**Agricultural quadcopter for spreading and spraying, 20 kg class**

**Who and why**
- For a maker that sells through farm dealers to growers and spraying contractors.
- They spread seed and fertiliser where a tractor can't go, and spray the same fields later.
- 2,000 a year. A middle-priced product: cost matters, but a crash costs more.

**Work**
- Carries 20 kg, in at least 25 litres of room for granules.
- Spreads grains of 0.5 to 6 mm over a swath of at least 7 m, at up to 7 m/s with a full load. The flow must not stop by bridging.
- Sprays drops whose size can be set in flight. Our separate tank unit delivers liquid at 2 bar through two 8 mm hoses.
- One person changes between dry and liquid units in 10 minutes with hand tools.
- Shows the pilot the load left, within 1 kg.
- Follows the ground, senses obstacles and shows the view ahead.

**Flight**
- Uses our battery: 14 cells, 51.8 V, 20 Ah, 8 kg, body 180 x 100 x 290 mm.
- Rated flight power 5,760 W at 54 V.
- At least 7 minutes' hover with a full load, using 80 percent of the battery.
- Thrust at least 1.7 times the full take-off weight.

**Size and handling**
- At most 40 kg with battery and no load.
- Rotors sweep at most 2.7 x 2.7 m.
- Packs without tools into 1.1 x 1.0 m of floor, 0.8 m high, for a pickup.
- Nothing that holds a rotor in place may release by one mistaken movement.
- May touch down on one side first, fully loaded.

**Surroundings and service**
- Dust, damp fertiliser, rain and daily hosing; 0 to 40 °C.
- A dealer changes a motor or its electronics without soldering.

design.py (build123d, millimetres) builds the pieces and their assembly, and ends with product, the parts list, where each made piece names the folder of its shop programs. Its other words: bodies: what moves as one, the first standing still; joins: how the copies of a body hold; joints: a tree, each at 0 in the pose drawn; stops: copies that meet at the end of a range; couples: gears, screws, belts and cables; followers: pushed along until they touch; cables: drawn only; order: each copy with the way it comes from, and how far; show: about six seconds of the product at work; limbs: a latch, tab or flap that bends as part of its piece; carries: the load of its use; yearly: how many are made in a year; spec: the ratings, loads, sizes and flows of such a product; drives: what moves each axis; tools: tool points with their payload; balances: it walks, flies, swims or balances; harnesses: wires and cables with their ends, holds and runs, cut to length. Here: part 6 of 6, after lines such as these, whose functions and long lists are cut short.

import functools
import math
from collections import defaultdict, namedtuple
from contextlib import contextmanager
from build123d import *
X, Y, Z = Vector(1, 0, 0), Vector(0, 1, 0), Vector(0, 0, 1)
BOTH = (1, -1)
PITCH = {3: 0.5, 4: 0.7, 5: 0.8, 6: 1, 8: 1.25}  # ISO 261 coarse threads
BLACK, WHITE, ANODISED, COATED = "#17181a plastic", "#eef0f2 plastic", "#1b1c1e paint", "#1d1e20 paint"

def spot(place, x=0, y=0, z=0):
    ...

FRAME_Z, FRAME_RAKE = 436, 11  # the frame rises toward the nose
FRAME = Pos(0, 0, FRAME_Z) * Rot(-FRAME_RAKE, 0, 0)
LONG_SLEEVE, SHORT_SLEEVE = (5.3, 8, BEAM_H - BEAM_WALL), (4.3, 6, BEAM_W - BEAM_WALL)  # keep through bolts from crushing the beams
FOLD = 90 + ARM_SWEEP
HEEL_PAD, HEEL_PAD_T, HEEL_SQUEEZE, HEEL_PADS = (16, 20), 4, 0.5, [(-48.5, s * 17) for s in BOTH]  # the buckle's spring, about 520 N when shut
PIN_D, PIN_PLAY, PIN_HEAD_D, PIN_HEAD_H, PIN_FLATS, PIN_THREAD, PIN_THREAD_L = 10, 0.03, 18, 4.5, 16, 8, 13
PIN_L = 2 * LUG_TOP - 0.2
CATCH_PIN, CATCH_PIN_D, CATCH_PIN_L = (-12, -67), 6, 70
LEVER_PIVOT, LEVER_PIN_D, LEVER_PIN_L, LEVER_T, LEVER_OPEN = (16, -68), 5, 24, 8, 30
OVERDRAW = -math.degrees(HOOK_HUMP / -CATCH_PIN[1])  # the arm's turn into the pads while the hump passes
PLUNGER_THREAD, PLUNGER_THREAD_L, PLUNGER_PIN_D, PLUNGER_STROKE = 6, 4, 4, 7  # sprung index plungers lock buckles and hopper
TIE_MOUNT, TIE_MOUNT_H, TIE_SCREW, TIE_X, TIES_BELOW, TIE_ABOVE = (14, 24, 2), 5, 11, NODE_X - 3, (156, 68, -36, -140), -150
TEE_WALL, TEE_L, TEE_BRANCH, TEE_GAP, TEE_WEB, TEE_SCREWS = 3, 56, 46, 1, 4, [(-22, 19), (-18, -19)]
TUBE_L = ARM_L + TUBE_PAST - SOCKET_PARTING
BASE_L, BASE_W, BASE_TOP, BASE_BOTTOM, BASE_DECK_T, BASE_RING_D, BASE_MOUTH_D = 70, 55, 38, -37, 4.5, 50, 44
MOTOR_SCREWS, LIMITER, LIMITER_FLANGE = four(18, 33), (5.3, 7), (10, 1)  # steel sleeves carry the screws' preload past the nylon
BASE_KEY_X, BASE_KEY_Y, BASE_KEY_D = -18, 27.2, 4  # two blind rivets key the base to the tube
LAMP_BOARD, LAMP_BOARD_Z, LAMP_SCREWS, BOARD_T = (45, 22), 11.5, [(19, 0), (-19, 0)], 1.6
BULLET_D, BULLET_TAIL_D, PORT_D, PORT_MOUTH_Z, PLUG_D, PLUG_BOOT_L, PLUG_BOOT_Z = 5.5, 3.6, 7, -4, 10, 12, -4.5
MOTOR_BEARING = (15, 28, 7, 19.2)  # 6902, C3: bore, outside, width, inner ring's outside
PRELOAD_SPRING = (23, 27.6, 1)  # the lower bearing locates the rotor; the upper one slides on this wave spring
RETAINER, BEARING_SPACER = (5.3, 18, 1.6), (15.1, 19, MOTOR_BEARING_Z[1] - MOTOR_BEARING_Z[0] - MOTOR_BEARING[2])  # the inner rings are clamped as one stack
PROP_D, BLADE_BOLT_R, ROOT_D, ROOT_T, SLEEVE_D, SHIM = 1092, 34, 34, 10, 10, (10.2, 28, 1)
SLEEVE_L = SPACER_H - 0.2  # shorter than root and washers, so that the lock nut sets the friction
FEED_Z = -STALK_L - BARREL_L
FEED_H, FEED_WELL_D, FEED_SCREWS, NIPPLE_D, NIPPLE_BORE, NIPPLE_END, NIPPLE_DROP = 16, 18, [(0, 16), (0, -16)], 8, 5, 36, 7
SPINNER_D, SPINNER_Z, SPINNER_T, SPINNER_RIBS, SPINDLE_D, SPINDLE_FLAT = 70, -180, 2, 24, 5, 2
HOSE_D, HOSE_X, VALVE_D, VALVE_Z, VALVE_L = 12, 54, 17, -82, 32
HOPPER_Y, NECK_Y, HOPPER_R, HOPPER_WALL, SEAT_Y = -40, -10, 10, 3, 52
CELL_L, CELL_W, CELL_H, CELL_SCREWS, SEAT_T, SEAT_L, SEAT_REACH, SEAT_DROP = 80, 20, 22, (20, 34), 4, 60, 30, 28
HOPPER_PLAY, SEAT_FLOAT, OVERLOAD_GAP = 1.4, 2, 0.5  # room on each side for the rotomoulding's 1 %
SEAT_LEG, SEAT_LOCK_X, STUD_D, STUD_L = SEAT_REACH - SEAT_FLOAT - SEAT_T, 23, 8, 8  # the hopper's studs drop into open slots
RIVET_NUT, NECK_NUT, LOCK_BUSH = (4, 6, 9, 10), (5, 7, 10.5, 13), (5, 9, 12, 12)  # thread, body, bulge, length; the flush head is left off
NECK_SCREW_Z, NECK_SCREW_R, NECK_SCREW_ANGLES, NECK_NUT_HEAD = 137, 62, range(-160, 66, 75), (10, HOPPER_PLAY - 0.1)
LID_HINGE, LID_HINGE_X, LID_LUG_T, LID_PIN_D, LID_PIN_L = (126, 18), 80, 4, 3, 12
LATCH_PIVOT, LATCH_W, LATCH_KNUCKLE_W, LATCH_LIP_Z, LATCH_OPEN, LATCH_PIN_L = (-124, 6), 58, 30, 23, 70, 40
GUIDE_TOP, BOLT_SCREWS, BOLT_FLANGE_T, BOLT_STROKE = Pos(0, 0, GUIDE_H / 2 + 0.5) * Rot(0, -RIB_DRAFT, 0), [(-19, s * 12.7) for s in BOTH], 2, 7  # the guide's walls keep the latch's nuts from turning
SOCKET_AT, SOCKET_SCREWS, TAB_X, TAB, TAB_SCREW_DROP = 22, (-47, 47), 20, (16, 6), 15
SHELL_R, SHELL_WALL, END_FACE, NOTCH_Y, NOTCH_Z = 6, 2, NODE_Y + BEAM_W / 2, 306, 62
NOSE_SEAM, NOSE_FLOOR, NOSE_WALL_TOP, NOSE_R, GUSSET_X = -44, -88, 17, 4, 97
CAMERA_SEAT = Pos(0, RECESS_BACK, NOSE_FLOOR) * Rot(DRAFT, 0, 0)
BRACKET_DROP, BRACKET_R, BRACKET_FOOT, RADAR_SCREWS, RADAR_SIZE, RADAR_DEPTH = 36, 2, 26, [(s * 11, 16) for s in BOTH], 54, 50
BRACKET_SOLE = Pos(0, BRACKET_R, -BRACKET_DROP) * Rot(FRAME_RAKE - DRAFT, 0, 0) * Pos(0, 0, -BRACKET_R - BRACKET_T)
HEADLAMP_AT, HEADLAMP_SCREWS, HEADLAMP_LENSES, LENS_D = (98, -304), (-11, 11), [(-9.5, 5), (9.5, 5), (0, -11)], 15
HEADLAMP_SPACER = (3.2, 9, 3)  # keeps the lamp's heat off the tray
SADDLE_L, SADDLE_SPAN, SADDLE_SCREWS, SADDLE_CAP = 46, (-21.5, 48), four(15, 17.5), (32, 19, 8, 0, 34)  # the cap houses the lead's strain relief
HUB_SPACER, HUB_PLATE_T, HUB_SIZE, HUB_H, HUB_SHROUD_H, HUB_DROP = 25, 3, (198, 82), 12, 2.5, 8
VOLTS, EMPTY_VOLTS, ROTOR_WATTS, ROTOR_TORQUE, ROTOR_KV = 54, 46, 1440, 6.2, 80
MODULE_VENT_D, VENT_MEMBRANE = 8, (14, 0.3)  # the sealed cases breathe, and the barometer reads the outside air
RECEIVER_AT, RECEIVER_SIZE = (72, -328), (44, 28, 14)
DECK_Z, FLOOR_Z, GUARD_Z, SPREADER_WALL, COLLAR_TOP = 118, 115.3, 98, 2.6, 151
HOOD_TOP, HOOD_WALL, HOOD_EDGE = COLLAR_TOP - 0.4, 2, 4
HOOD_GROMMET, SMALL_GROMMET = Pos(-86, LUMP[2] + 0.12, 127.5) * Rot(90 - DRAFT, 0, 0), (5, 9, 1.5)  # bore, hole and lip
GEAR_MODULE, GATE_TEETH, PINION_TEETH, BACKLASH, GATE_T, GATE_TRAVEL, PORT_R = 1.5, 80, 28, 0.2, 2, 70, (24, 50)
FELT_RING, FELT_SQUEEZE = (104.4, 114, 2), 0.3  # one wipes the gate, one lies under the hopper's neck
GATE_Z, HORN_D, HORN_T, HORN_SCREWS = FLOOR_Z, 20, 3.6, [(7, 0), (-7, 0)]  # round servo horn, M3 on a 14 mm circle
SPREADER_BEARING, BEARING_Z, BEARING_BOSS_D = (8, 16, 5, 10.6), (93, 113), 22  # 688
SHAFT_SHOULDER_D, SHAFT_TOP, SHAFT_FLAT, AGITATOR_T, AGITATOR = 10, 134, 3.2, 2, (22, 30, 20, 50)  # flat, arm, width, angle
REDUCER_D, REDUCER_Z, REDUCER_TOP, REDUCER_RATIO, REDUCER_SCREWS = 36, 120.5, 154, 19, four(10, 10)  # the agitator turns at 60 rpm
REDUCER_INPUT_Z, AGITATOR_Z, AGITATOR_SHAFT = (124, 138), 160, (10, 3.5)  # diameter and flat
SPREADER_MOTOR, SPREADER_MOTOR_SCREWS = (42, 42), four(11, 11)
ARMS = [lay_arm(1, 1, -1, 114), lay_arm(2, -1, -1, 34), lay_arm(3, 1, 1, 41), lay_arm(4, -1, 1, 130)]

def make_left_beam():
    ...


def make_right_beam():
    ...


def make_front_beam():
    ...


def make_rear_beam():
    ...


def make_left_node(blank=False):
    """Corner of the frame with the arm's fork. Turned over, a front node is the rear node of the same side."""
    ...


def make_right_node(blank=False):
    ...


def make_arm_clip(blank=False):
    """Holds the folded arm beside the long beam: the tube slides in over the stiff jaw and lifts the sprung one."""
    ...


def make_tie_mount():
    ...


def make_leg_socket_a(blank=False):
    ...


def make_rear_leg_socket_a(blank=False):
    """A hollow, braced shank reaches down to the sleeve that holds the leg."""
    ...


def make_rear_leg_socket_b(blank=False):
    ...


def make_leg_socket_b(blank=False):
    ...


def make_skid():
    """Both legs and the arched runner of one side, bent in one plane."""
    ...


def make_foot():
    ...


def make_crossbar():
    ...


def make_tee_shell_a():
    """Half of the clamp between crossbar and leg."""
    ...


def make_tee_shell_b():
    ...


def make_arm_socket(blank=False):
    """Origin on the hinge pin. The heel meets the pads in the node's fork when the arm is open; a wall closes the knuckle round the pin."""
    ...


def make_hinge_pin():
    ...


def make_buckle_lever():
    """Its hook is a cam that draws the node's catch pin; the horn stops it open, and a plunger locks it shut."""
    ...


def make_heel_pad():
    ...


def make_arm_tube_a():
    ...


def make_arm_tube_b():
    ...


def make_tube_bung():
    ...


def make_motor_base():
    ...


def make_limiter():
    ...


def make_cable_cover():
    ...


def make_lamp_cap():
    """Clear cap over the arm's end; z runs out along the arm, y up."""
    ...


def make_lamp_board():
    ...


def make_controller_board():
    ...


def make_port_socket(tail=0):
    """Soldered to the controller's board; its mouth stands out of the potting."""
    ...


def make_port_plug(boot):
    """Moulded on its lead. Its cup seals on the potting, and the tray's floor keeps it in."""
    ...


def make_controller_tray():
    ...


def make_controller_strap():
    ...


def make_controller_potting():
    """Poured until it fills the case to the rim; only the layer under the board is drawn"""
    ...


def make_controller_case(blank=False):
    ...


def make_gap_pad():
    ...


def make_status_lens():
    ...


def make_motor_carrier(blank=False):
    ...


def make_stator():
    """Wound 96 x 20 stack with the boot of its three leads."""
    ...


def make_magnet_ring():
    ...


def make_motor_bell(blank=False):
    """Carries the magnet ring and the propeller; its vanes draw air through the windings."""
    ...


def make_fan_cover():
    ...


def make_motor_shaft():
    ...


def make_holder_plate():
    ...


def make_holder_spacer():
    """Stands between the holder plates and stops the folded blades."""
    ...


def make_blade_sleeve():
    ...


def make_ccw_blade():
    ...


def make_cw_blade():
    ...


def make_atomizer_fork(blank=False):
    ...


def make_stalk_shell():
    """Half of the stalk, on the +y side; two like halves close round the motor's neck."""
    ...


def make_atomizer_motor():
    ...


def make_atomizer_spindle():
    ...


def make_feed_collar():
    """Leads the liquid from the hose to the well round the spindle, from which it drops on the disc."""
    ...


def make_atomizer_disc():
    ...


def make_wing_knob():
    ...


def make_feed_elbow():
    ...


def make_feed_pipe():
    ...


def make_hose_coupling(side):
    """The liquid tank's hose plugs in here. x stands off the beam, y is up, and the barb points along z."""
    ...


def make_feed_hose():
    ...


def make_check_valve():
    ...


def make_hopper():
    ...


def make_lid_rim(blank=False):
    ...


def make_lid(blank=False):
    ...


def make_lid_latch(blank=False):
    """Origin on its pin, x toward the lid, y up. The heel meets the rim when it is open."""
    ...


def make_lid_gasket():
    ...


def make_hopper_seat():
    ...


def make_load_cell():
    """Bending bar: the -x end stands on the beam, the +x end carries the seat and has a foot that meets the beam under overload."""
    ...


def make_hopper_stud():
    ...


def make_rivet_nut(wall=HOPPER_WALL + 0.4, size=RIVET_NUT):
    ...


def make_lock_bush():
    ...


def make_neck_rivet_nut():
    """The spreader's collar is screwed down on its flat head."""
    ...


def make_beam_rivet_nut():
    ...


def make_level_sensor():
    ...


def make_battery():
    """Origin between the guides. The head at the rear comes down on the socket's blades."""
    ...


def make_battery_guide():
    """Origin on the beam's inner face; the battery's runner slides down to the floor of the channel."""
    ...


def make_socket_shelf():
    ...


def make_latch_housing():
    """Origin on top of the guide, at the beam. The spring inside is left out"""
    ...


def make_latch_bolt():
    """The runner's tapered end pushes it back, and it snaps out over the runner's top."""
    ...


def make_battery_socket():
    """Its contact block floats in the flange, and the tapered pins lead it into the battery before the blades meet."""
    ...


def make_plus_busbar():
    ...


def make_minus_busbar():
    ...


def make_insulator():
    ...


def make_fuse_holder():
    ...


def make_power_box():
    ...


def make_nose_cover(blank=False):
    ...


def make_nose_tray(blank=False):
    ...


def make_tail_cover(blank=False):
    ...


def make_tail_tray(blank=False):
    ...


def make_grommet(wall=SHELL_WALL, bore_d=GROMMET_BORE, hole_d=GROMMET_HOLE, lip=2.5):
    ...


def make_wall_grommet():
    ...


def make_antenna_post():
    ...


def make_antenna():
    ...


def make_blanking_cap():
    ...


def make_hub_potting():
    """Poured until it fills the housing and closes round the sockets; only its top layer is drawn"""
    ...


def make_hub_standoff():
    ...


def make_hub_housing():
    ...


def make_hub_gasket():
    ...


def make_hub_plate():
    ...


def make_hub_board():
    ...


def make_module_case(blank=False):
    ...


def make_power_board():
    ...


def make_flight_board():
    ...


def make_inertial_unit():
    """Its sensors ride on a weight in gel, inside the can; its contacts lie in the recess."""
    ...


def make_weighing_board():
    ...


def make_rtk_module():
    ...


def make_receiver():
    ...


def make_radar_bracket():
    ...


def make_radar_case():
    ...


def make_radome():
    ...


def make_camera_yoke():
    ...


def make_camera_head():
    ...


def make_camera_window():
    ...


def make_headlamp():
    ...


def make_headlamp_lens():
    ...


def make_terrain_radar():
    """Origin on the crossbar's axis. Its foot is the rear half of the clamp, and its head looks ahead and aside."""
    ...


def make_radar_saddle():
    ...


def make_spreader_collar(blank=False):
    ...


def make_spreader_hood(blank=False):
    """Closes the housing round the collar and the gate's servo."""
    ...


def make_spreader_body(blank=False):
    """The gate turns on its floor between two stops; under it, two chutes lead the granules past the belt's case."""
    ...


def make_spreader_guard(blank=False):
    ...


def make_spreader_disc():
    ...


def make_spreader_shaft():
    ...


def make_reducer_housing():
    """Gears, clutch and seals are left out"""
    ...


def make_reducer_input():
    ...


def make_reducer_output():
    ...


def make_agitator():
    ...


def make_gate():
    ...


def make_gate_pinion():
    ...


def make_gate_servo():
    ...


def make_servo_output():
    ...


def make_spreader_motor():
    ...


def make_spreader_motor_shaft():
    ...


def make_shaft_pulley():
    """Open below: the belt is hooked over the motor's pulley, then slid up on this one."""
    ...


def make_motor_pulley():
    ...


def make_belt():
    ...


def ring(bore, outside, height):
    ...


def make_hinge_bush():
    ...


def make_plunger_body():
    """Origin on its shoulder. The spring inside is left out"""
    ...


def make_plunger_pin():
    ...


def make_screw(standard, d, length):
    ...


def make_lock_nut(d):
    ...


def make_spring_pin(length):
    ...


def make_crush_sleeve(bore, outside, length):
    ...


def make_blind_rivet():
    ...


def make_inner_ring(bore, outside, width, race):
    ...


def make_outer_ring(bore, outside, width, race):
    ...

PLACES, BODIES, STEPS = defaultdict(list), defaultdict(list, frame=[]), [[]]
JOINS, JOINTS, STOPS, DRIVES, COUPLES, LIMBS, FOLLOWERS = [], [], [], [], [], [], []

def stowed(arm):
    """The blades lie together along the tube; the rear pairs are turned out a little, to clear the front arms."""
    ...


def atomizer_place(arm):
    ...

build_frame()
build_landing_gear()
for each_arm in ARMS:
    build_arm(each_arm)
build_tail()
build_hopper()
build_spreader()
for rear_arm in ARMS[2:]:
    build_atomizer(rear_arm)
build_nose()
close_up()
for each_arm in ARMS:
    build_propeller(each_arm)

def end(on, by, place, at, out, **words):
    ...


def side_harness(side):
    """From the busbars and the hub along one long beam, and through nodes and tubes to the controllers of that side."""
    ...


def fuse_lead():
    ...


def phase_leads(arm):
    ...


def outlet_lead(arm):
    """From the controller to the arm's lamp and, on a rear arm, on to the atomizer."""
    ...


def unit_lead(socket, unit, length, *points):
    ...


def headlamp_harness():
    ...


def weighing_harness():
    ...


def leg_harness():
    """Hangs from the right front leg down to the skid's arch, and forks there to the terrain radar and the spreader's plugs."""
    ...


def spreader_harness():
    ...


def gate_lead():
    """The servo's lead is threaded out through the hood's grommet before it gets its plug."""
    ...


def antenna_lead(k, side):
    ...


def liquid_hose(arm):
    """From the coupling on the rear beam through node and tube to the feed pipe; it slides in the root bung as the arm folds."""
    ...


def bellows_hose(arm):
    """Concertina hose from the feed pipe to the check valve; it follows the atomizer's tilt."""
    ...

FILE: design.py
HOSES = [*map(bellows_hose, ARMS[2:])]
HARNESSES = [
    side_harness(1), side_harness(-1), fuse_lead(), *map(phase_leads, ARMS), *map(outlet_lead, ARMS), *map(liquid_hose, ARMS[2:]),
    weighing_harness(), leg_harness(), spreader_harness(), gate_lead(), headlamp_harness(), antenna_lead(1, 1), antenna_lead(2, -1),
    unit_lead("camera", end("Camera yoke-1", "lead", FRAME * CAMERA_SEAT, (14, -14, -8), -Z), 145, (26, -346, -116), (33, -331, -88), (32, -336, -50)),
    unit_lead("radar", end("Radar case-1", "lead", FRAME * CAMERA_SEAT * BRACKET_SOLE, (-22.5, 12, 0), Z), 120, (-33, -331, -88), (-44, -338, -50)),
    unit_lead("receiver", end("Receiver-1", "lead", FRAME * Pos(*RECEIVER_AT, NOSE_FLOOR + SHELL_WALL), (-12, -8, RECEIVER_SIZE[2]), Z), 105, (60, -342, -36), (48, -338, -4))]

# ---------------------------------------------------------------- pieces
MADE = {
    ("aluminium 6061-T6", ANODISED): ["Left beam", "Right beam", "Front beam", "Rear beam", "Left node", "Right node", "Skid", "Crossbar", "Buckle lever", "Holder plate"],
    ("aluminium 5052-H32", ANODISED): ["Fan cover", "Hopper seat", "Socket shelf", "Hub plate", "Radar bracket"],
    ("aluminium A380", COATED): ["Arm socket", "Leg socket A", "Leg socket B", "Rear leg socket A", "Rear leg socket B", "Controller case", "Motor carrier", "Motor bell", "Holder spacer", "Module case"],
    ("stainless steel 17-4PH", "stainless steel"): ["Hinge pin"],  # aged to H1025
    ("stainless steel 304", "stainless steel"): ["Gate", "Gate pinion", "Agitator"],
    ("stainless steel 303", "stainless steel"): ["Motor shaft", "Spreader shaft"],
    ("copper", COATED): ["Plus busbar", "Minus busbar"],  # tinned, and insulated with epoxy but for the contact faces
    ("PA6-GF30", BLACK): ["Tee shell A", "Tee shell B", "Radar saddle", "Motor base", "Cable cover", "Controller tray", "Controller strap", "Arm clip", "Atomizer fork", "Stalk shell",
                          "Feed collar", "Atomizer disc", "Battery guide", "Antenna post", "Hub housing",
                          "Spreader collar", "Spreader hood", "Spreader body", "Spreader guard", "Spreader disc"],
    ("PA6-GF30", "#3a3b40 plastic"): ["CCW blade", "CW blade"],
    ("PA6-GF30 V0", BLACK): ["Power box"],
    ("ASA", WHITE): ["Nose cover", "Nose tray", "Tail cover", "Tail tray"],
    ("HDPE", "#f1efe8 plastic"): ["Hopper"],
    ("ASA", BLACK): ["Lid", "Lid rim", "Lid latch"],
    ("PC", "clear"): ["Lamp cap", "Status lens"],
    ("rubber EPDM", "black rubber"): ["Foot", "Hub gasket"],
    ("foam", "black rubber"): ["Lid gasket"],
    ("FR4", "green paint"): ["Hub board", "Power board", "Flight board", "Weighing board", "Controller board", "Lamp board"]}


def tapped(d, centres, z0, z1, male=False):
    return [{"male": male, "d": d, "pitch": PITCH[d], "from": [*at, z0], "to": [*at, z1]} for at in centres]


def bought(name, finish, grams, material=None, threads=None, **words):
    return {"bought": name, "finish": finish, "grams": grams, **({"material": material} if material else {}), **({"threads": threads} if threads else {}), **words}


def stainless(standard_part):
    return {"bought": standard_part, "finish": "stainless steel"}


# Machine screws without a lock nut have a locking patch, boards are conformally coated, and the busbars' terminals are sealed with lacquer
SCREW_STANDARDS = {"Cap": "ISO4762", "Button": "ISO7380", "Terminal": "ISO7380", "Countersunk": "ISO10642", "Set": "ISO4026", "Tapping": "TAPPING"}
ROTOR_MOTOR = "frameless brushless outrunner motor 9620, 80 rpm/V 54 V 1750 W"
ATOMIZER_MOTOR = "sealed brushless atomizer motor 54 V 100 W 15000 rpm with driver"
SPREADER_DRIVE = "sealed brushless motor 42 mm 54 V 80 W 2300 rpm with driver"
GATE_SERVO = "waterproof low-profile servo 40 x 20, 12 V 2.5 N m 270 degrees, with round horn"
CAMERA, RADAR, HEADLAMP = "1080p camera on a one-axis servo gimbal 12 V 4 W", "obstacle radar 77 GHz CAN 12 V 3 W", "finned LED headlamp 54 V 40 W, driver with thermal foldback"
PLUNGER = f"sprung index plunger M{PLUNGER_THREAD} with rest position, pin {PLUNGER_PIN_D} x {PLUNGER_STROKE}, 5 to 15 N"
BATTERY_LATCH = f"sprung slam latch with bevelled bolt 10 x 8, stroke {BOLT_STROKE}, 8 to 16 N"
REDUCER = f"sealed planetary reducer {REDUCER_D} mm {REDUCER_RATIO}:1 with 1.5 N m slip clutch"
PIECES = {
    **{name: {"folder": name.lower().replace(" ", "_"), "material": material, "finish": finish} for (material, finish), names in MADE.items() for name in names},
    **{name: stainless(f"{SCREW_STANDARDS[name.split()[0]]} {name.split()[-1]}") for name in PLACES if " screw " in name},
    **{f"Lock nut M{d}": stainless(f"ISO10511 M{d}") for d in PITCH},
    "Washer M8": stainless("ISO7089 M8"),
    "Washer M4": bought("wide washer ISO 7093 4.3 x 12 x 1", "stainless steel", 0.8),
    "Shaft retainer": bought("wide washer {} x {} x {}".format(*RETAINER), "stainless steel", 2.9),
    "Motor spacer": bought("stainless spacer sleeve {} x {} x {}".format(*BEARING_SPACER), "stainless steel", 9.9),
    "Preload spring": bought("wave spring for bearings {} x {}, 60 N at {} mm".format(*PRELOAD_SPRING), "stainless steel", 0.5),
    "Limiter": bought("flanged stainless compression limiter {} x {} x {}".format(*LIMITER, BASE_DECK_T), "stainless steel", 1),
    "Heel pad": bought("self-adhesive rubber pad {} x {} x {}, 80 Shore A".format(*HEEL_PAD, HEEL_PAD_T), "black rubber", 1.6, "rubber NBR"),
    "Plunger body": bought(PLUNGER, "stainless steel", 3, threads=tapped(PLUNGER_THREAD, [(0, 0)], 0, -PLUNGER_THREAD_L, True)), "Plunger pin": bought(PLUNGER, BLACK, 3.5),

    "Latch housing": bought(BATTERY_LATCH, ANODISED, 11), "Latch bolt": bought(BATTERY_LATCH, "stainless steel", 18),
    "Hopper stud": bought(f"stainless locating pin {STUD_D} x {STUD_L} with collar and M4 stud", "stainless steel", 4.4, threads=tapped(4, [(0, 0)], 0, -8, True)),
    "Lock bush": bought("closed stainless rivet bush 5 x 9, grip 2.5 to 4", "stainless steel", 4.5, set=True),
    "Rim washer": bought("self-adhesive rubber washer 4.3 x 12 x 2", "black rubber", 0.2, "rubber EPDM"),
    "Felt ring": bought("self-adhesive felt ring {} x {} x {}".format(*FELT_RING), "#8b8f98 plastic", 1, "felt"),
    "Insulator": bought("busbar insulator M4 x 24 with brass inserts", "#8c2f24 plastic", 6, threads=tapped(4, [(0, 0)], 0, 9) + tapped(4, [(0, 0)], 24, 15)),
    "Bullet socket": bought(f"gold bullet socket {BULLET_D} mm for boards, 100 A", "brass", 1.3), "Bullet plug": bought(f"moulded angled bullet plug {BULLET_D} mm for wire up to 10 mm2, 100 A", BLACK, 4),
    **{f"{kind} socket": bought(f"sealed M8 snap-in socket for boards, {poles} poles, 60 V", BLACK, 1) for kind, poles in (("Signal", 4), ("Outlet", 5))},
    "Signal plug": bought("moulded angled M8 snap-in plug, 4 poles, 60 V", BLACK, 3), "Outlet plug": bought("field-wired angled M8 snap-in plug, 5 poles, 60 V", BLACK, 3),
    **{f"{unit} potting": bought("soft polyurethane potting compound", "black rubber", grams, "rubber") for unit, grams in (("Controller", 45), ("Hub", 100))},
    "Blanking cap": bought("rubber blanking cap 14 x 15", "black rubber", 0.7, "rubber EPDM"),
    "Vent membrane": bought("self-adhesive vent {} x {}, oleophobic acrylic membrane, IP67, 1.5 l/min per cm2 at 7 kPa".format(*VENT_MEMBRANE), WHITE, 0.03, "acrylic"),
    "Inertial unit": bought("solder-on gel-damped inertial unit: two six-axis sensors and compass, SPI, 3.3 V", "aluminium", 12),
    "Catch pin": bought(f"hardened stainless dowel pin ISO 8734 {CATCH_PIN_D} m6 x {CATCH_PIN_L}", "stainless steel", 15.3),
    "Lever pin": stainless(f"ISO2338 {LEVER_PIN_D}x{LEVER_PIN_L}"),
    "Lid pin": bought(f"stainless spring pin ISO 8752 {LID_PIN_D} x {LID_PIN_L}", "stainless steel", 0.4),
    "Latch pin": bought(f"stainless spring pin ISO 8752 {LID_PIN_D} x {LATCH_PIN_L}", "stainless steel", 1.4),
    **{f"{kind} bearing {race}": stainless(f"BEARING {number}") for kind, number in (("Motor", 6902), ("Spreader", 688)) for race in ("inner", "outer")},
    "Hinge bush": bought("flanged bronze-backed PTFE plain bearing ISO 3547 10 x 12 x 7", "bronze", 3),
    **{f"Arm tube {hand}": bought(f"carbon fibre tube 45 x 41 x {TUBE_L}, cut and drilled, hand {hand}", "#202125 paint", 220, "carbon fibre") for hand in "AB"},
    "Gap pad": bought("self-adhesive insulating thermal gap pad 31 x 40 x 1, 3 W/mK", "#8b8f98 plastic", 3),
    "Stator": bought(ROTOR_MOTOR, "copper", 690),
    "Magnet ring": bought(ROTOR_MOTOR, "blackened steel", 200),
    "Blade sleeve": bought(f"stainless spacer sleeve 6.2 x 9.9 x {SLEEVE_L}", "stainless steel", 4.4),
    "Blade washer": bought("PTFE friction washer 10.2 x 28 x 1", WHITE, 1.1, "PTFE"),
    "Atomizer motor": bought(ATOMIZER_MOTOR, ANODISED, 235, threads=tapped(3, FEED_SCREWS, FEED_Z, FEED_Z + 8)),
    "Atomizer spindle": bought(ATOMIZER_MOTOR, "stainless steel", 7, threads=tapped(4, [(0, 0)], SPINNER_Z + 0.2, SPINNER_Z - 6.3, True)),
    "Wing knob": bought("wing knob M6", BLACK, 12, threads=tapped(6, [(0, 0)], 0, 14)),
    "Feed elbow": bought("push-in elbow 8 mm with hose barb", BLACK, 8, "PP"),
    "Tube bung": bought("slit rubber bung 41 mm with three bores", "black rubber", 12, "rubber EPDM"),
    "Feed pipe": bought("long elbow pipe 8 x 5 with hose barb", WHITE, 4, "PP"),
    **{f"{hand} coupling": bought(f"self-sealing hose coupling 8 mm, {hand.lower()} elbow", BLACK, 8, "PP") for hand in ("Left", "Right")},
    "Feed hose": bought("silicone hose 7 x 12", WHITE, 5, "silicone"),
    "Check valve": bought("anti-drip check valve 8 mm", BLACK, 10, "PP"),
    "Load cell": bought("bending-beam load cell 100 kg with overload stop", "aluminium", 70,
                        threads=tapped(5, [(-x, 0) for x in CELL_SCREWS], 0, 14) + tapped(4, [(x, 0) for x in CELL_SCREWS], CELL_H, CELL_H - 8)),
    **{name: bought(f"stainless rivet nut M4, grip {grip}", "stainless steel", 1.3, threads=tapped(4, [(0, 0)], 0, -RIVET_NUT[-1]), set=True)
       for name, grip in (("Rivet nut", "2.5 to 4"), ("Beam rivet nut", "1 to 2.5"))},
    "Neck rivet nut": bought("stainless flat-head rivet nut M5, grip 2.5 to 4", "stainless steel", 2.6, threads=tapped(5, [(0, 0)], NECK_NUT_HEAD[1], -NECK_NUT[-1]), set=True),
    "Blind rivet": bought(f"stainless blind rivet ISO 15983 {BASE_KEY_D} x 12", "stainless steel", 1.2, set=True),
    "Level sensor": bought("capacitive level sensor 12 V 0.2 W", "#c9c7c8 plastic", 25),
    "Battery": bought("smart lithium battery 14S 51.8 V 20 Ah with protection, thermistor, fuse and switch", "#d5d6dc plastic", 8000),
    "Battery socket": bought("blade battery socket 80 V 200 A with data pins and guide pins, floating 1.5 mm", BLACK, 160,
                             threads=[{"male": False, "d": 5, "pitch": PITCH[5], "from": [s * TAB_X, TAB[1] / 2, -TAB_SCREW_DROP], "to": [s * TAB_X, -TAB[1] / 2, -TAB_SCREW_DROP]} for s in BOTH]),
    "Fuse holder": bought("splash-proof inline holder with mini blade fuse 80 V 15 A, on adhesive pad", BLACK, 8),
    "Tie mount": bought("screw-on cable tie mount {} x {} for M4".format(*TIE_MOUNT), BLACK, 0.8, "PA6"),
    "Grommet": bought("rubber grommet 19 x 24 x 2", "black rubber", 2, "rubber EPDM"),
    "Small grommet": bought("rubber grommet {} x {} x 2".format(*SMALL_GROMMET), "black rubber", 0.4, "rubber EPDM"),
    "Wall grommet": bought("rubber grommet 19 x 24 x 3", "black rubber", 2, "rubber EPDM"),
    "Long crush sleeve": bought("aluminium spacer {} x {} x {}".format(*LONG_SLEEVE), ANODISED, 4.2),
    "Short crush sleeve": bought("aluminium spacer {} x {} x {}".format(*SHORT_SLEEVE), ANODISED, 1.3),
    "Hub standoff": bought(f"aluminium male-female standoff M4 x {HUB_SPACER}", "aluminium", 2.8,
                           threads=tapped(4, [(0, 0)], 0, -8, True) + tapped(4, [(0, 0)], HUB_SPACER, HUB_SPACER - 10)),
    "RTK module": bought("plug-in RTK receiver module 5 V 1.5 W", BLACK, 55),
    "Receiver": bought("2.4 GHz control and video link with built-in aerials 12 V 3 W", ANODISED, 35),
    "Antenna": bought("helical GNSS antenna with lead", BLACK, 25, threads=tapped(4, [(0, 0)], 0, 9)),
    "Camera yoke": bought(CAMERA, BLACK, 70), "Camera head": bought(CAMERA, BLACK, 60), "Camera window": bought(CAMERA, "#6d7080 paint", 4),
    "Radar case": bought(RADAR, "aluminium", 130, threads=tapped(3, RADAR_SCREWS, 0, -8)), "Radome": bought(RADAR, "#10160c plastic", 10),
    "Headlamp": bought(HEADLAMP, ANODISED, 85, threads=tapped(3, [(x, 0) for x in HEADLAMP_SCREWS], -HEADLAMP_SPACER[2], -HEADLAMP_SPACER[2] - 8)), "Headlamp lens": bought(HEADLAMP, "#d9d8cc plastic", 1),
    "Terrain radar": bought("terrain radar 24 GHz CAN 12 V 2 W", BLACK, 150,
                            threads=[{"male": False, "d": 4, "pitch": PITCH[4], "from": [x, TEE_GAP / 2, z], "to": [x, 12, z]} for x, z in SADDLE_SCREWS]),
    "Spreader motor": bought(SPREADER_DRIVE, ANODISED, 270, threads=tapped(3, SPREADER_MOTOR_SCREWS, DECK_Z + SPREADER_WALL, DECK_Z + SPREADER_WALL + 7)),
    "Spreader motor shaft": bought(SPREADER_DRIVE, "stainless steel", 6),
    "Gate servo": bought(GATE_SERVO, BLACK, 62), "Servo output": bought(GATE_SERVO, "aluminium", 6, threads=tapped(3, HORN_SCREWS, GATE_Z + GATE_T, GATE_Z + GATE_T + HORN_T)),
    "Shaft pulley": bought("timing pulley HTD 3M 32 teeth, one flange", "aluminium", 19, threads=[{"male": False, "d": 3, "pitch": PITCH[3], "from": [5, 0, 10.7], "to": [9.5, 0, 10.7]}]),
    "Motor pulley": bought("timing pulley HTD 3M 16 teeth", "aluminium", 6, threads=[{"male": False, "d": 3, "pitch": PITCH[3], "from": [2.5, 0, 10.7], "to": [7, 0, 10.7]}]),
    "Belt": bought("timing belt HTD 264-3M-6", "black rubber", 4, "rubber CR"),
    "Headlamp spacer": bought("self-adhesive glass-epoxy washer {} x {} x {}".format(*HEADLAMP_SPACER), BLACK, 0.3),
    "Reducer housing": bought(REDUCER, "stainless steel", 130, threads=tapped(3, REDUCER_SCREWS, REDUCER_Z, REDUCER_Z + 6)), "Reducer input": bought(REDUCER, "stainless steel", 12),
    "Reducer output": bought(REDUCER, "stainless steel", 20, threads=tapped(5, [(0, 0)], AGITATOR_Z + AGITATOR_T - 0.2, AGITATOR_Z + AGITATOR_T - 10.2)),
}
PIECES["Hinge pin"]["threads"] = tapped(PIN_THREAD, [(0, 0)], -PIN_L - 1, -PIN_L - PIN_THREAD_L, True)
SHOW_TURNS = 3


def running(revolutions):
    return {**{f"rotor {arm.number}": 360 * revolutions * arm.spin for arm in ARMS}, **dict.fromkeys(("disc", "spinner 3", "spinner 4"), 360 * revolutions)}


def placed(name, piece):
    return [place * piece for place in PLACES[name]]


if __name__ == "__main__":
    assembly = Compound(children=[
        *placed("Front beam", make_front_beam()),  # Front beam
        *placed("Left node", make_left_node()),  # Left node
        *placed("Right node", make_right_node()),  # Right node
        *placed("Left beam", make_left_beam()),  # Left beam
        *placed("Right beam", make_right_beam()),  # Right beam
        *placed("Rear beam", make_rear_beam()),  # Rear beam
        *placed("Catch pin", ring(0, CATCH_PIN_D, CATCH_PIN_L)),  # Catch pin
        *placed("Beam rivet nut", make_beam_rivet_nut()),  # Beam rivet nut
        *placed("Arm clip", make_arm_clip()),  # Arm clip
        *placed("Tie mount", make_tie_mount()),  # Tie mount
        *placed("Skid", make_skid()),  # Skid
        *placed("Leg socket A", make_leg_socket_a()),  # Leg socket A
        *placed("Leg socket B", make_leg_socket_b()),  # Leg socket B
        *placed("Rear leg socket A", make_rear_leg_socket_a()),  # Rear leg socket A
        *placed("Rear leg socket B", make_rear_leg_socket_b()),  # Rear leg socket B
        *placed("Foot", make_foot()),  # Foot
        *placed("Tee shell B", make_tee_shell_b()),  # Tee shell B
        *placed("Tee shell A", make_tee_shell_a()),  # Tee shell A
        *placed("Crossbar", make_crossbar()),  # Crossbar
        *placed("Radar saddle", make_radar_saddle()),  # Radar saddle
        *placed("Terrain radar", make_terrain_radar()),  # Terrain radar
        *placed("Arm socket", make_arm_socket()),  # Arm socket
        *placed("Hinge bush", make_hinge_bush()),  # Hinge bush
        *placed("Arm tube A", make_arm_tube_a()),  # Arm tube A
        *placed("Tube bung", make_tube_bung()),  # Tube bung
        *placed("Motor base", make_motor_base()),  # Motor base
        *placed("Blind rivet", make_blind_rivet()),  # Blind rivet
        *placed("Cable cover", make_cable_cover()),  # Cable cover
        *placed("Controller tray", make_controller_tray()),  # Controller tray
        *placed("Controller strap", make_controller_strap()),  # Controller strap
        *placed("Motor carrier", make_motor_carrier()),  # Motor carrier
        *placed("Motor bearing outer", make_outer_ring(*MOTOR_BEARING)),  # Motor bearing outer
        *placed("Motor bearing inner", make_inner_ring(*MOTOR_BEARING)),  # Motor bearing inner
        *placed("Motor spacer", ring(*BEARING_SPACER)),  # Motor spacer
        *placed("Stator", make_stator()),  # Stator
        *placed("Motor bell", make_motor_bell()),  # Motor bell
        *placed("Motor shaft", make_motor_shaft()),  # Motor shaft
        *placed("Magnet ring", make_magnet_ring()),  # Magnet ring
        *placed("Fan cover", make_fan_cover()),  # Fan cover
        *placed("Shaft retainer", ring(*RETAINER)),  # Shaft retainer
        *placed("Hinge pin", make_hinge_pin()),  # Hinge pin
        *placed("Washer M8", ring(8.4, 16, 1.6)),  # Washer M8
        *placed("Buckle lever", make_buckle_lever()),  # Buckle lever
        *placed("Lever pin", ring(0, LEVER_PIN_D, LEVER_PIN_L)),  # Lever pin
        *placed("Plunger body", make_plunger_body()),  # Plunger body
        *placed("Plunger pin", make_plunger_pin()),  # Plunger pin
        *placed("Heel pad", make_heel_pad()),  # Heel pad
        *placed("Preload spring", ring(*PRELOAD_SPRING)),  # Preload spring
        *placed("Limiter", make_limiter()),  # Limiter
        *placed("Arm tube B", make_arm_tube_b()),  # Arm tube B
        *placed("Feed pipe", make_feed_pipe()),  # Feed pipe
        *placed("Load cell", make_load_cell()),  # Load cell
        *placed("Long crush sleeve", make_crush_sleeve(*LONG_SLEEVE)),  # Long crush sleeve
        *placed("Hopper seat", make_hopper_seat()),  # Hopper seat
        *placed("Battery guide", make_battery_guide()),  # Battery guide
        *placed("Latch housing", make_latch_housing()),  # Latch housing
        *placed("Latch bolt", make_latch_bolt()),  # Latch bolt
        *placed("Insulator", make_insulator()),  # Insulator
        *placed("Left coupling", make_hose_coupling(-1)),  # Left coupling
        *placed("Right coupling", make_hose_coupling(1)),  # Right coupling
        *placed("Short crush sleeve", make_crush_sleeve(*SHORT_SLEEVE)),  # Short crush sleeve
        *placed("Tail tray", make_tail_tray()),  # Tail tray
        *placed("Fuse holder", make_fuse_holder()),  # Fuse holder
        *placed("Power box", make_power_box()),  # Power box
        *placed("Grommet", make_grommet()),  # Grommet
        *placed("Socket shelf", make_socket_shelf()),  # Socket shelf
        *placed("Battery socket", make_battery_socket()),  # Battery socket
        *placed("Minus busbar", make_minus_busbar()),  # Minus busbar
        *placed("Plus busbar", make_plus_busbar()),  # Plus busbar
        *placed("Hopper", make_hopper()),  # Hopper
        *placed("Rivet nut", make_rivet_nut()),  # Rivet nut
        *placed("Lock bush", make_lock_bush()),  # Lock bush
        *placed("Neck rivet nut", make_neck_rivet_nut()),  # Neck rivet nut
        *placed("Hopper stud", make_hopper_stud()),  # Hopper stud
        *placed("Rim washer", ring(4.3, 12, HOPPER_PLAY)),  # Rim washer
        *placed("Level sensor", make_level_sensor()),  # Level sensor
        *placed("Lid rim", make_lid_rim()),  # Lid rim
        *placed("Lid", make_lid()),  # Lid
        *placed("Lid gasket", make_lid_gasket()),  # Lid gasket
        *placed("Lid pin", make_spring_pin(LID_PIN_L)),  # Lid pin
        *placed("Lid latch", make_lid_latch()),  # Lid latch
        *placed("Latch pin", make_spring_pin(LATCH_PIN_L)),  # Latch pin
        *placed("Spreader body", make_spreader_body()),  # Spreader body
        *placed("Spreader bearing outer", make_outer_ring(*SPREADER_BEARING)),  # Spreader bearing outer
        *placed("Spreader bearing inner", make_inner_ring(*SPREADER_BEARING)),  # Spreader bearing inner
        *placed("Reducer housing", make_reducer_housing()),  # Reducer housing
        *placed("Reducer input", make_reducer_input()),  # Reducer input
        *placed("Reducer output", make_reducer_output()),  # Reducer output
        *placed("Felt ring", ring(*FELT_RING)),  # Felt ring
        *placed("Gate", make_gate()),  # Gate
        *placed("Spreader shaft", make_spreader_shaft()),  # Spreader shaft
        *placed("Shaft pulley", make_shaft_pulley()),  # Shaft pulley
        *placed("Spreader collar", make_spreader_collar()),  # Spreader collar
        *placed("Spreader hood", make_spreader_hood()),  # Spreader hood
        *placed("Small grommet", make_grommet(HOOD_WALL, *SMALL_GROMMET)),  # Small grommet
        *placed("Spreader motor", make_spreader_motor()),  # Spreader motor
        *placed("Spreader motor shaft", make_spreader_motor_shaft()),  # Spreader motor shaft
        *placed("Motor pulley", make_motor_pulley()),  # Motor pulley
        *placed("Gate servo", make_gate_servo()),  # Gate servo
        *placed("Servo output", make_servo_output()),  # Servo output
        *placed("Gate pinion", make_gate_pinion()),  # Gate pinion
        *placed("Belt", make_belt()),  # Belt
        *placed("Spreader guard", make_spreader_guard()),  # Spreader guard
        *placed("Spreader disc", make_spreader_disc()),  # Spreader disc
        *placed("Agitator", make_agitator()),  # Agitator
        *placed("Washer M4", ring(4.3, 12, 1)),  # Washer M4
        *placed("Atomizer fork", make_atomizer_fork()),  # Atomizer fork
        *placed("Atomizer motor", make_atomizer_motor()),  # Atomizer motor
        *placed("Atomizer spindle", make_atomizer_spindle()),  # Atomizer spindle
        *placed("Stalk shell", make_stalk_shell()),  # Stalk shell
        *placed("Feed collar", make_feed_collar()),  # Feed collar
        *placed("Atomizer disc", make_atomizer_disc()),  # Atomizer disc
        *placed("Feed elbow", make_feed_elbow()),  # Feed elbow
        *placed("Feed hose", make_feed_hose()),  # Feed hose
        *placed("Check valve", make_check_valve()),  # Check valve
        *placed("Wing knob", make_wing_knob()),  # Wing knob
        *placed("Nose tray", make_nose_tray()),  # Nose tray
        *placed("Wall grommet", make_wall_grommet()),  # Wall grommet
        *placed("Receiver", make_receiver()),  # Receiver
        *placed("Headlamp", make_headlamp()),  # Headlamp
        *placed("Headlamp lens", make_headlamp_lens()),  # Headlamp lens
        *placed("Radar bracket", make_radar_bracket()),  # Radar bracket
        *placed("Radar case", make_radar_case()),  # Radar case
        *placed("Radome", make_radome()),  # Radome
        *placed("Camera yoke", make_camera_yoke()),  # Camera yoke
        *placed("Camera head", make_camera_head()),  # Camera head
        *placed("Camera window", make_camera_window()),  # Camera window
        *placed("Headlamp spacer", ring(*HEADLAMP_SPACER)),  # Headlamp spacer
        *placed("Hub standoff", make_hub_standoff()),  # Hub standoff
        *placed("Hub potting", make_hub_potting()),  # Hub potting
        *placed("Hub gasket", make_hub_gasket()),  # Hub gasket
        *placed("Blanking cap", make_blanking_cap()),  # Blanking cap
        *placed("Inertial unit", make_inertial_unit()),  # Inertial unit
        *placed("Hub housing", make_hub_housing()),  # Hub housing
        *placed("Hub board", make_hub_board()),  # Hub board
        *placed("RTK module", make_rtk_module()),  # RTK module
        *placed("Hub plate", make_hub_plate()),  # Hub plate
        *placed("Module case", make_module_case()),  # Module case
        *placed("Vent membrane", ring(0, *VENT_MEMBRANE)),  # Vent membrane
        *placed("Weighing board", make_weighing_board()),  # Weighing board
        *placed("Flight board", make_flight_board()),  # Flight board
        *placed("Power board", make_power_board()),  # Power board
        *placed("Antenna post", make_antenna_post()),  # Antenna post
        *placed("Antenna", make_antenna()),  # Antenna
        *placed("Controller case", make_controller_case()),  # Controller case
        *placed("Status lens", make_status_lens()),  # Status lens
        *placed("Gap pad", make_gap_pad()),  # Gap pad
        *placed("Controller board", make_controller_board()),  # Controller board
        *placed("Bullet socket", make_port_socket(BOARD_T + 0.4)),  # Bullet socket
        *placed("Signal socket", make_port_socket()),  # Signal socket
        *placed("Outlet socket", make_port_socket()),  # Outlet socket
        *placed("Bullet plug", make_port_plug(8.6)),  # Bullet plug
        *placed("Signal plug", make_port_plug(7)),  # Signal plug
        *placed("Outlet plug", make_port_plug(6.4)),  # Outlet plug
        *placed("Controller potting", make_controller_potting()),  # Controller potting
        *placed("Lamp cap", make_lamp_cap()),  # Lamp cap
        *placed("Lamp board", make_lamp_board()),  # Lamp board
        *placed("Nose cover", make_nose_cover()),  # Nose cover
        *placed("Tail cover", make_tail_cover()),  # Tail cover
        *placed("Battery", make_battery()),  # Battery
        *placed("Holder plate", make_holder_plate()),  # Holder plate
        *placed("Holder spacer", make_holder_spacer()),  # Holder spacer
        *placed("Blade sleeve", make_blade_sleeve()),  # Blade sleeve
        *placed("Blade washer", ring(*SHIM)),  # Blade washer
        *placed("CW blade", make_cw_blade()),  # CW blade
        *placed("CCW blade", make_ccw_blade()),  # CCW blade
        *placed("Button screw M3x5", make_screw("ISO7380", 3, 5)),  # Button screw M3x5
        *placed("Button screw M3x6", make_screw("ISO7380", 3, 6)),  # Button screw M3x6
        *placed("Button screw M4x12", make_screw("ISO7380", 4, 12)),  # Button screw M4x12
        *placed("Button screw M4x8", make_screw("ISO7380", 4, 8)),  # Button screw M4x8
        *placed("Button screw M5x10", make_screw("ISO7380", 5, 10)),  # Button screw M5x10
        *placed("Button screw M5x16", make_screw("ISO7380", 5, 16)),  # Button screw M5x16
        *placed("Button screw M6x12", make_screw("ISO7380", 6, 12)),  # Button screw M6x12
        *placed("Button screw M6x30", make_screw("ISO7380", 6, 30)),  # Button screw M6x30
        *placed("Cap screw M3x12", make_screw("ISO4762", 3, 12)),  # Cap screw M3x12
        *placed("Cap screw M3x16", make_screw("ISO4762", 3, 16)),  # Cap screw M3x16
        *placed("Cap screw M3x8", make_screw("ISO4762", 3, 8)),  # Cap screw M3x8
        *placed("Cap screw M4x12", make_screw("ISO4762", 4, 12)),  # Cap screw M4x12
        *placed("Cap screw M4x16", make_screw("ISO4762", 4, 16)),  # Cap screw M4x16
        *placed("Cap screw M4x30", make_screw("ISO4762", 4, 30)),  # Cap screw M4x30
        *placed("Cap screw M4x35", make_screw("ISO4762", 4, 35)),  # Cap screw M4x35
        *placed("Cap screw M4x40", make_screw("ISO4762", 4, 40)),  # Cap screw M4x40
        *placed("Cap screw M5x12", make_screw("ISO4762", 5, 12)),  # Cap screw M5x12
        *placed("Cap screw M5x40", make_screw("ISO4762", 5, 40)),  # Cap screw M5x40
        *placed("Cap screw M5x70", make_screw("ISO4762", 5, 70)),  # Cap screw M5x70
        *placed("Cap screw M6x16", make_screw("ISO4762", 6, 16)),  # Cap screw M6x16
        *placed("Cap screw M6x45", make_screw("ISO4762", 6, 45)),  # Cap screw M6x45
        *placed("Countersunk screw M4x12", make_screw("ISO10642", 4, 12)),  # Countersunk screw M4x12
        *placed("Lock nut M3", make_lock_nut(3)),  # Lock nut M3
        *placed("Lock nut M4", make_lock_nut(4)),  # Lock nut M4
        *placed("Lock nut M5", make_lock_nut(5)),  # Lock nut M5
        *placed("Lock nut M6", make_lock_nut(6)),  # Lock nut M6
        *placed("Lock nut M8", make_lock_nut(8)),  # Lock nut M8
        *placed("Set screw M3x4", make_screw("ISO4026", 3, 4)),  # Set screw M3x4
        *placed("Tapping screw 2.2x9.5", make_screw("TAPPING", 2.2, 9.5)),  # Tapping screw 2.2x9.5
        *placed("Tapping screw 2.9x8", make_screw("TAPPING", 2.9, 8)),  # Tapping screw 2.9x8
        *placed("Tapping screw 2.9x9.5", make_screw("TAPPING", 2.9, 9.5)),  # Tapping screw 2.9x9.5
        *placed("Tapping screw 3.5x13", make_screw("TAPPING", 3.5, 13)),  # Tapping screw 3.5x13
        *placed("Terminal screw M4x6", make_screw("ISO7380", 4, 6)),  # Terminal screw M4x6
    ])

product = {
    "name": "Agricultural quadcopter, 20 kg class, with granule spreader",
    "yearly": 2000,
    "pieces": PIECES,
    "bodies": BODIES,
    "joins": JOINS,
    "joints": sorted(JOINTS, key=lambda joint: (joint["on"] != "frame", not joint["on"].startswith("arm"))),
    "stops": STOPS,
    "couples": COUPLES,
    "limbs": LIMBS,
    "followers": FOLLOWERS,
    "drives": DRIVES,
    "tools": [{"on": "Hopper-1", "at": [0, HOPPER_Y, FRAME_Z], "payload_kg": 20}],
    "balances": True,  # it flies
    "carries": [{"on": ["Hopper-1"], "newtons": 196}],
    "cables": HOSES,
    "harnesses": HARNESSES,
    "order": STEPS[0],
    "show": [
        {"move": {"latch": LATCH_OPEN, "gate": GATE_TRAVEL}, "seconds": 0.2},
        {"move": {"lid": 90}, "seconds": 0.5},
        {"move": {"lid": 0}, "seconds": 0.4},
        {"move": {"latch": 0}, "seconds": 0.2},
        {"move": {**running(1), "camera tilt": 60, "gate": 0}, "seconds": 1.2, "steady": True},
        {"move": {**running(SHOW_TURNS), "camera tilt": 0}, "seconds": 2, "steady": True},
        {"move": {joint: angle + running(SHOW_TURNS).get(joint, 0) for arm in ARMS for joint, angle in stowed(arm).items()}, "seconds": 0.5},
        {"move": {f"{joint} {arm.number}": to for arm in ARMS for joint, to in (("catch", PLUNGER_STROKE), ("fold", OVERDRAW))}, "seconds": 0.2},
        {"move": {f"buckle {arm.number}": -LEVER_OPEN for arm in ARMS}, "seconds": 0.2},
        {"move": {"fold 1": FOLD, "fold 2": FOLD}, "seconds": 0.8},
        {"move": {"fold 3": FOLD, "fold 4": FOLD}, "seconds": 0.8},
    ],
    "spec": {"grams": 31500, "volts": VOLTS, "watts": 4 * ROTOR_WATTS, "size": [None, None, 707],
             "loads": [{"on": "Motor base-1", "newtons": 250, "way": Z, "at": spot(ARMS[0].tip, z=BASE_TOP)}],  # full thrust of one rotor
             "flows": [{"of": "water", "bar": 2, "in": spot(pivot, HOSE_X, 0, VALVE_Z + VALVE_L), "out": spot(pivot, 6, 0, FEED_Z - FEED_H + 2), "bore": 4} for pivot in map(atomizer_place, ARMS[2:])]},
}
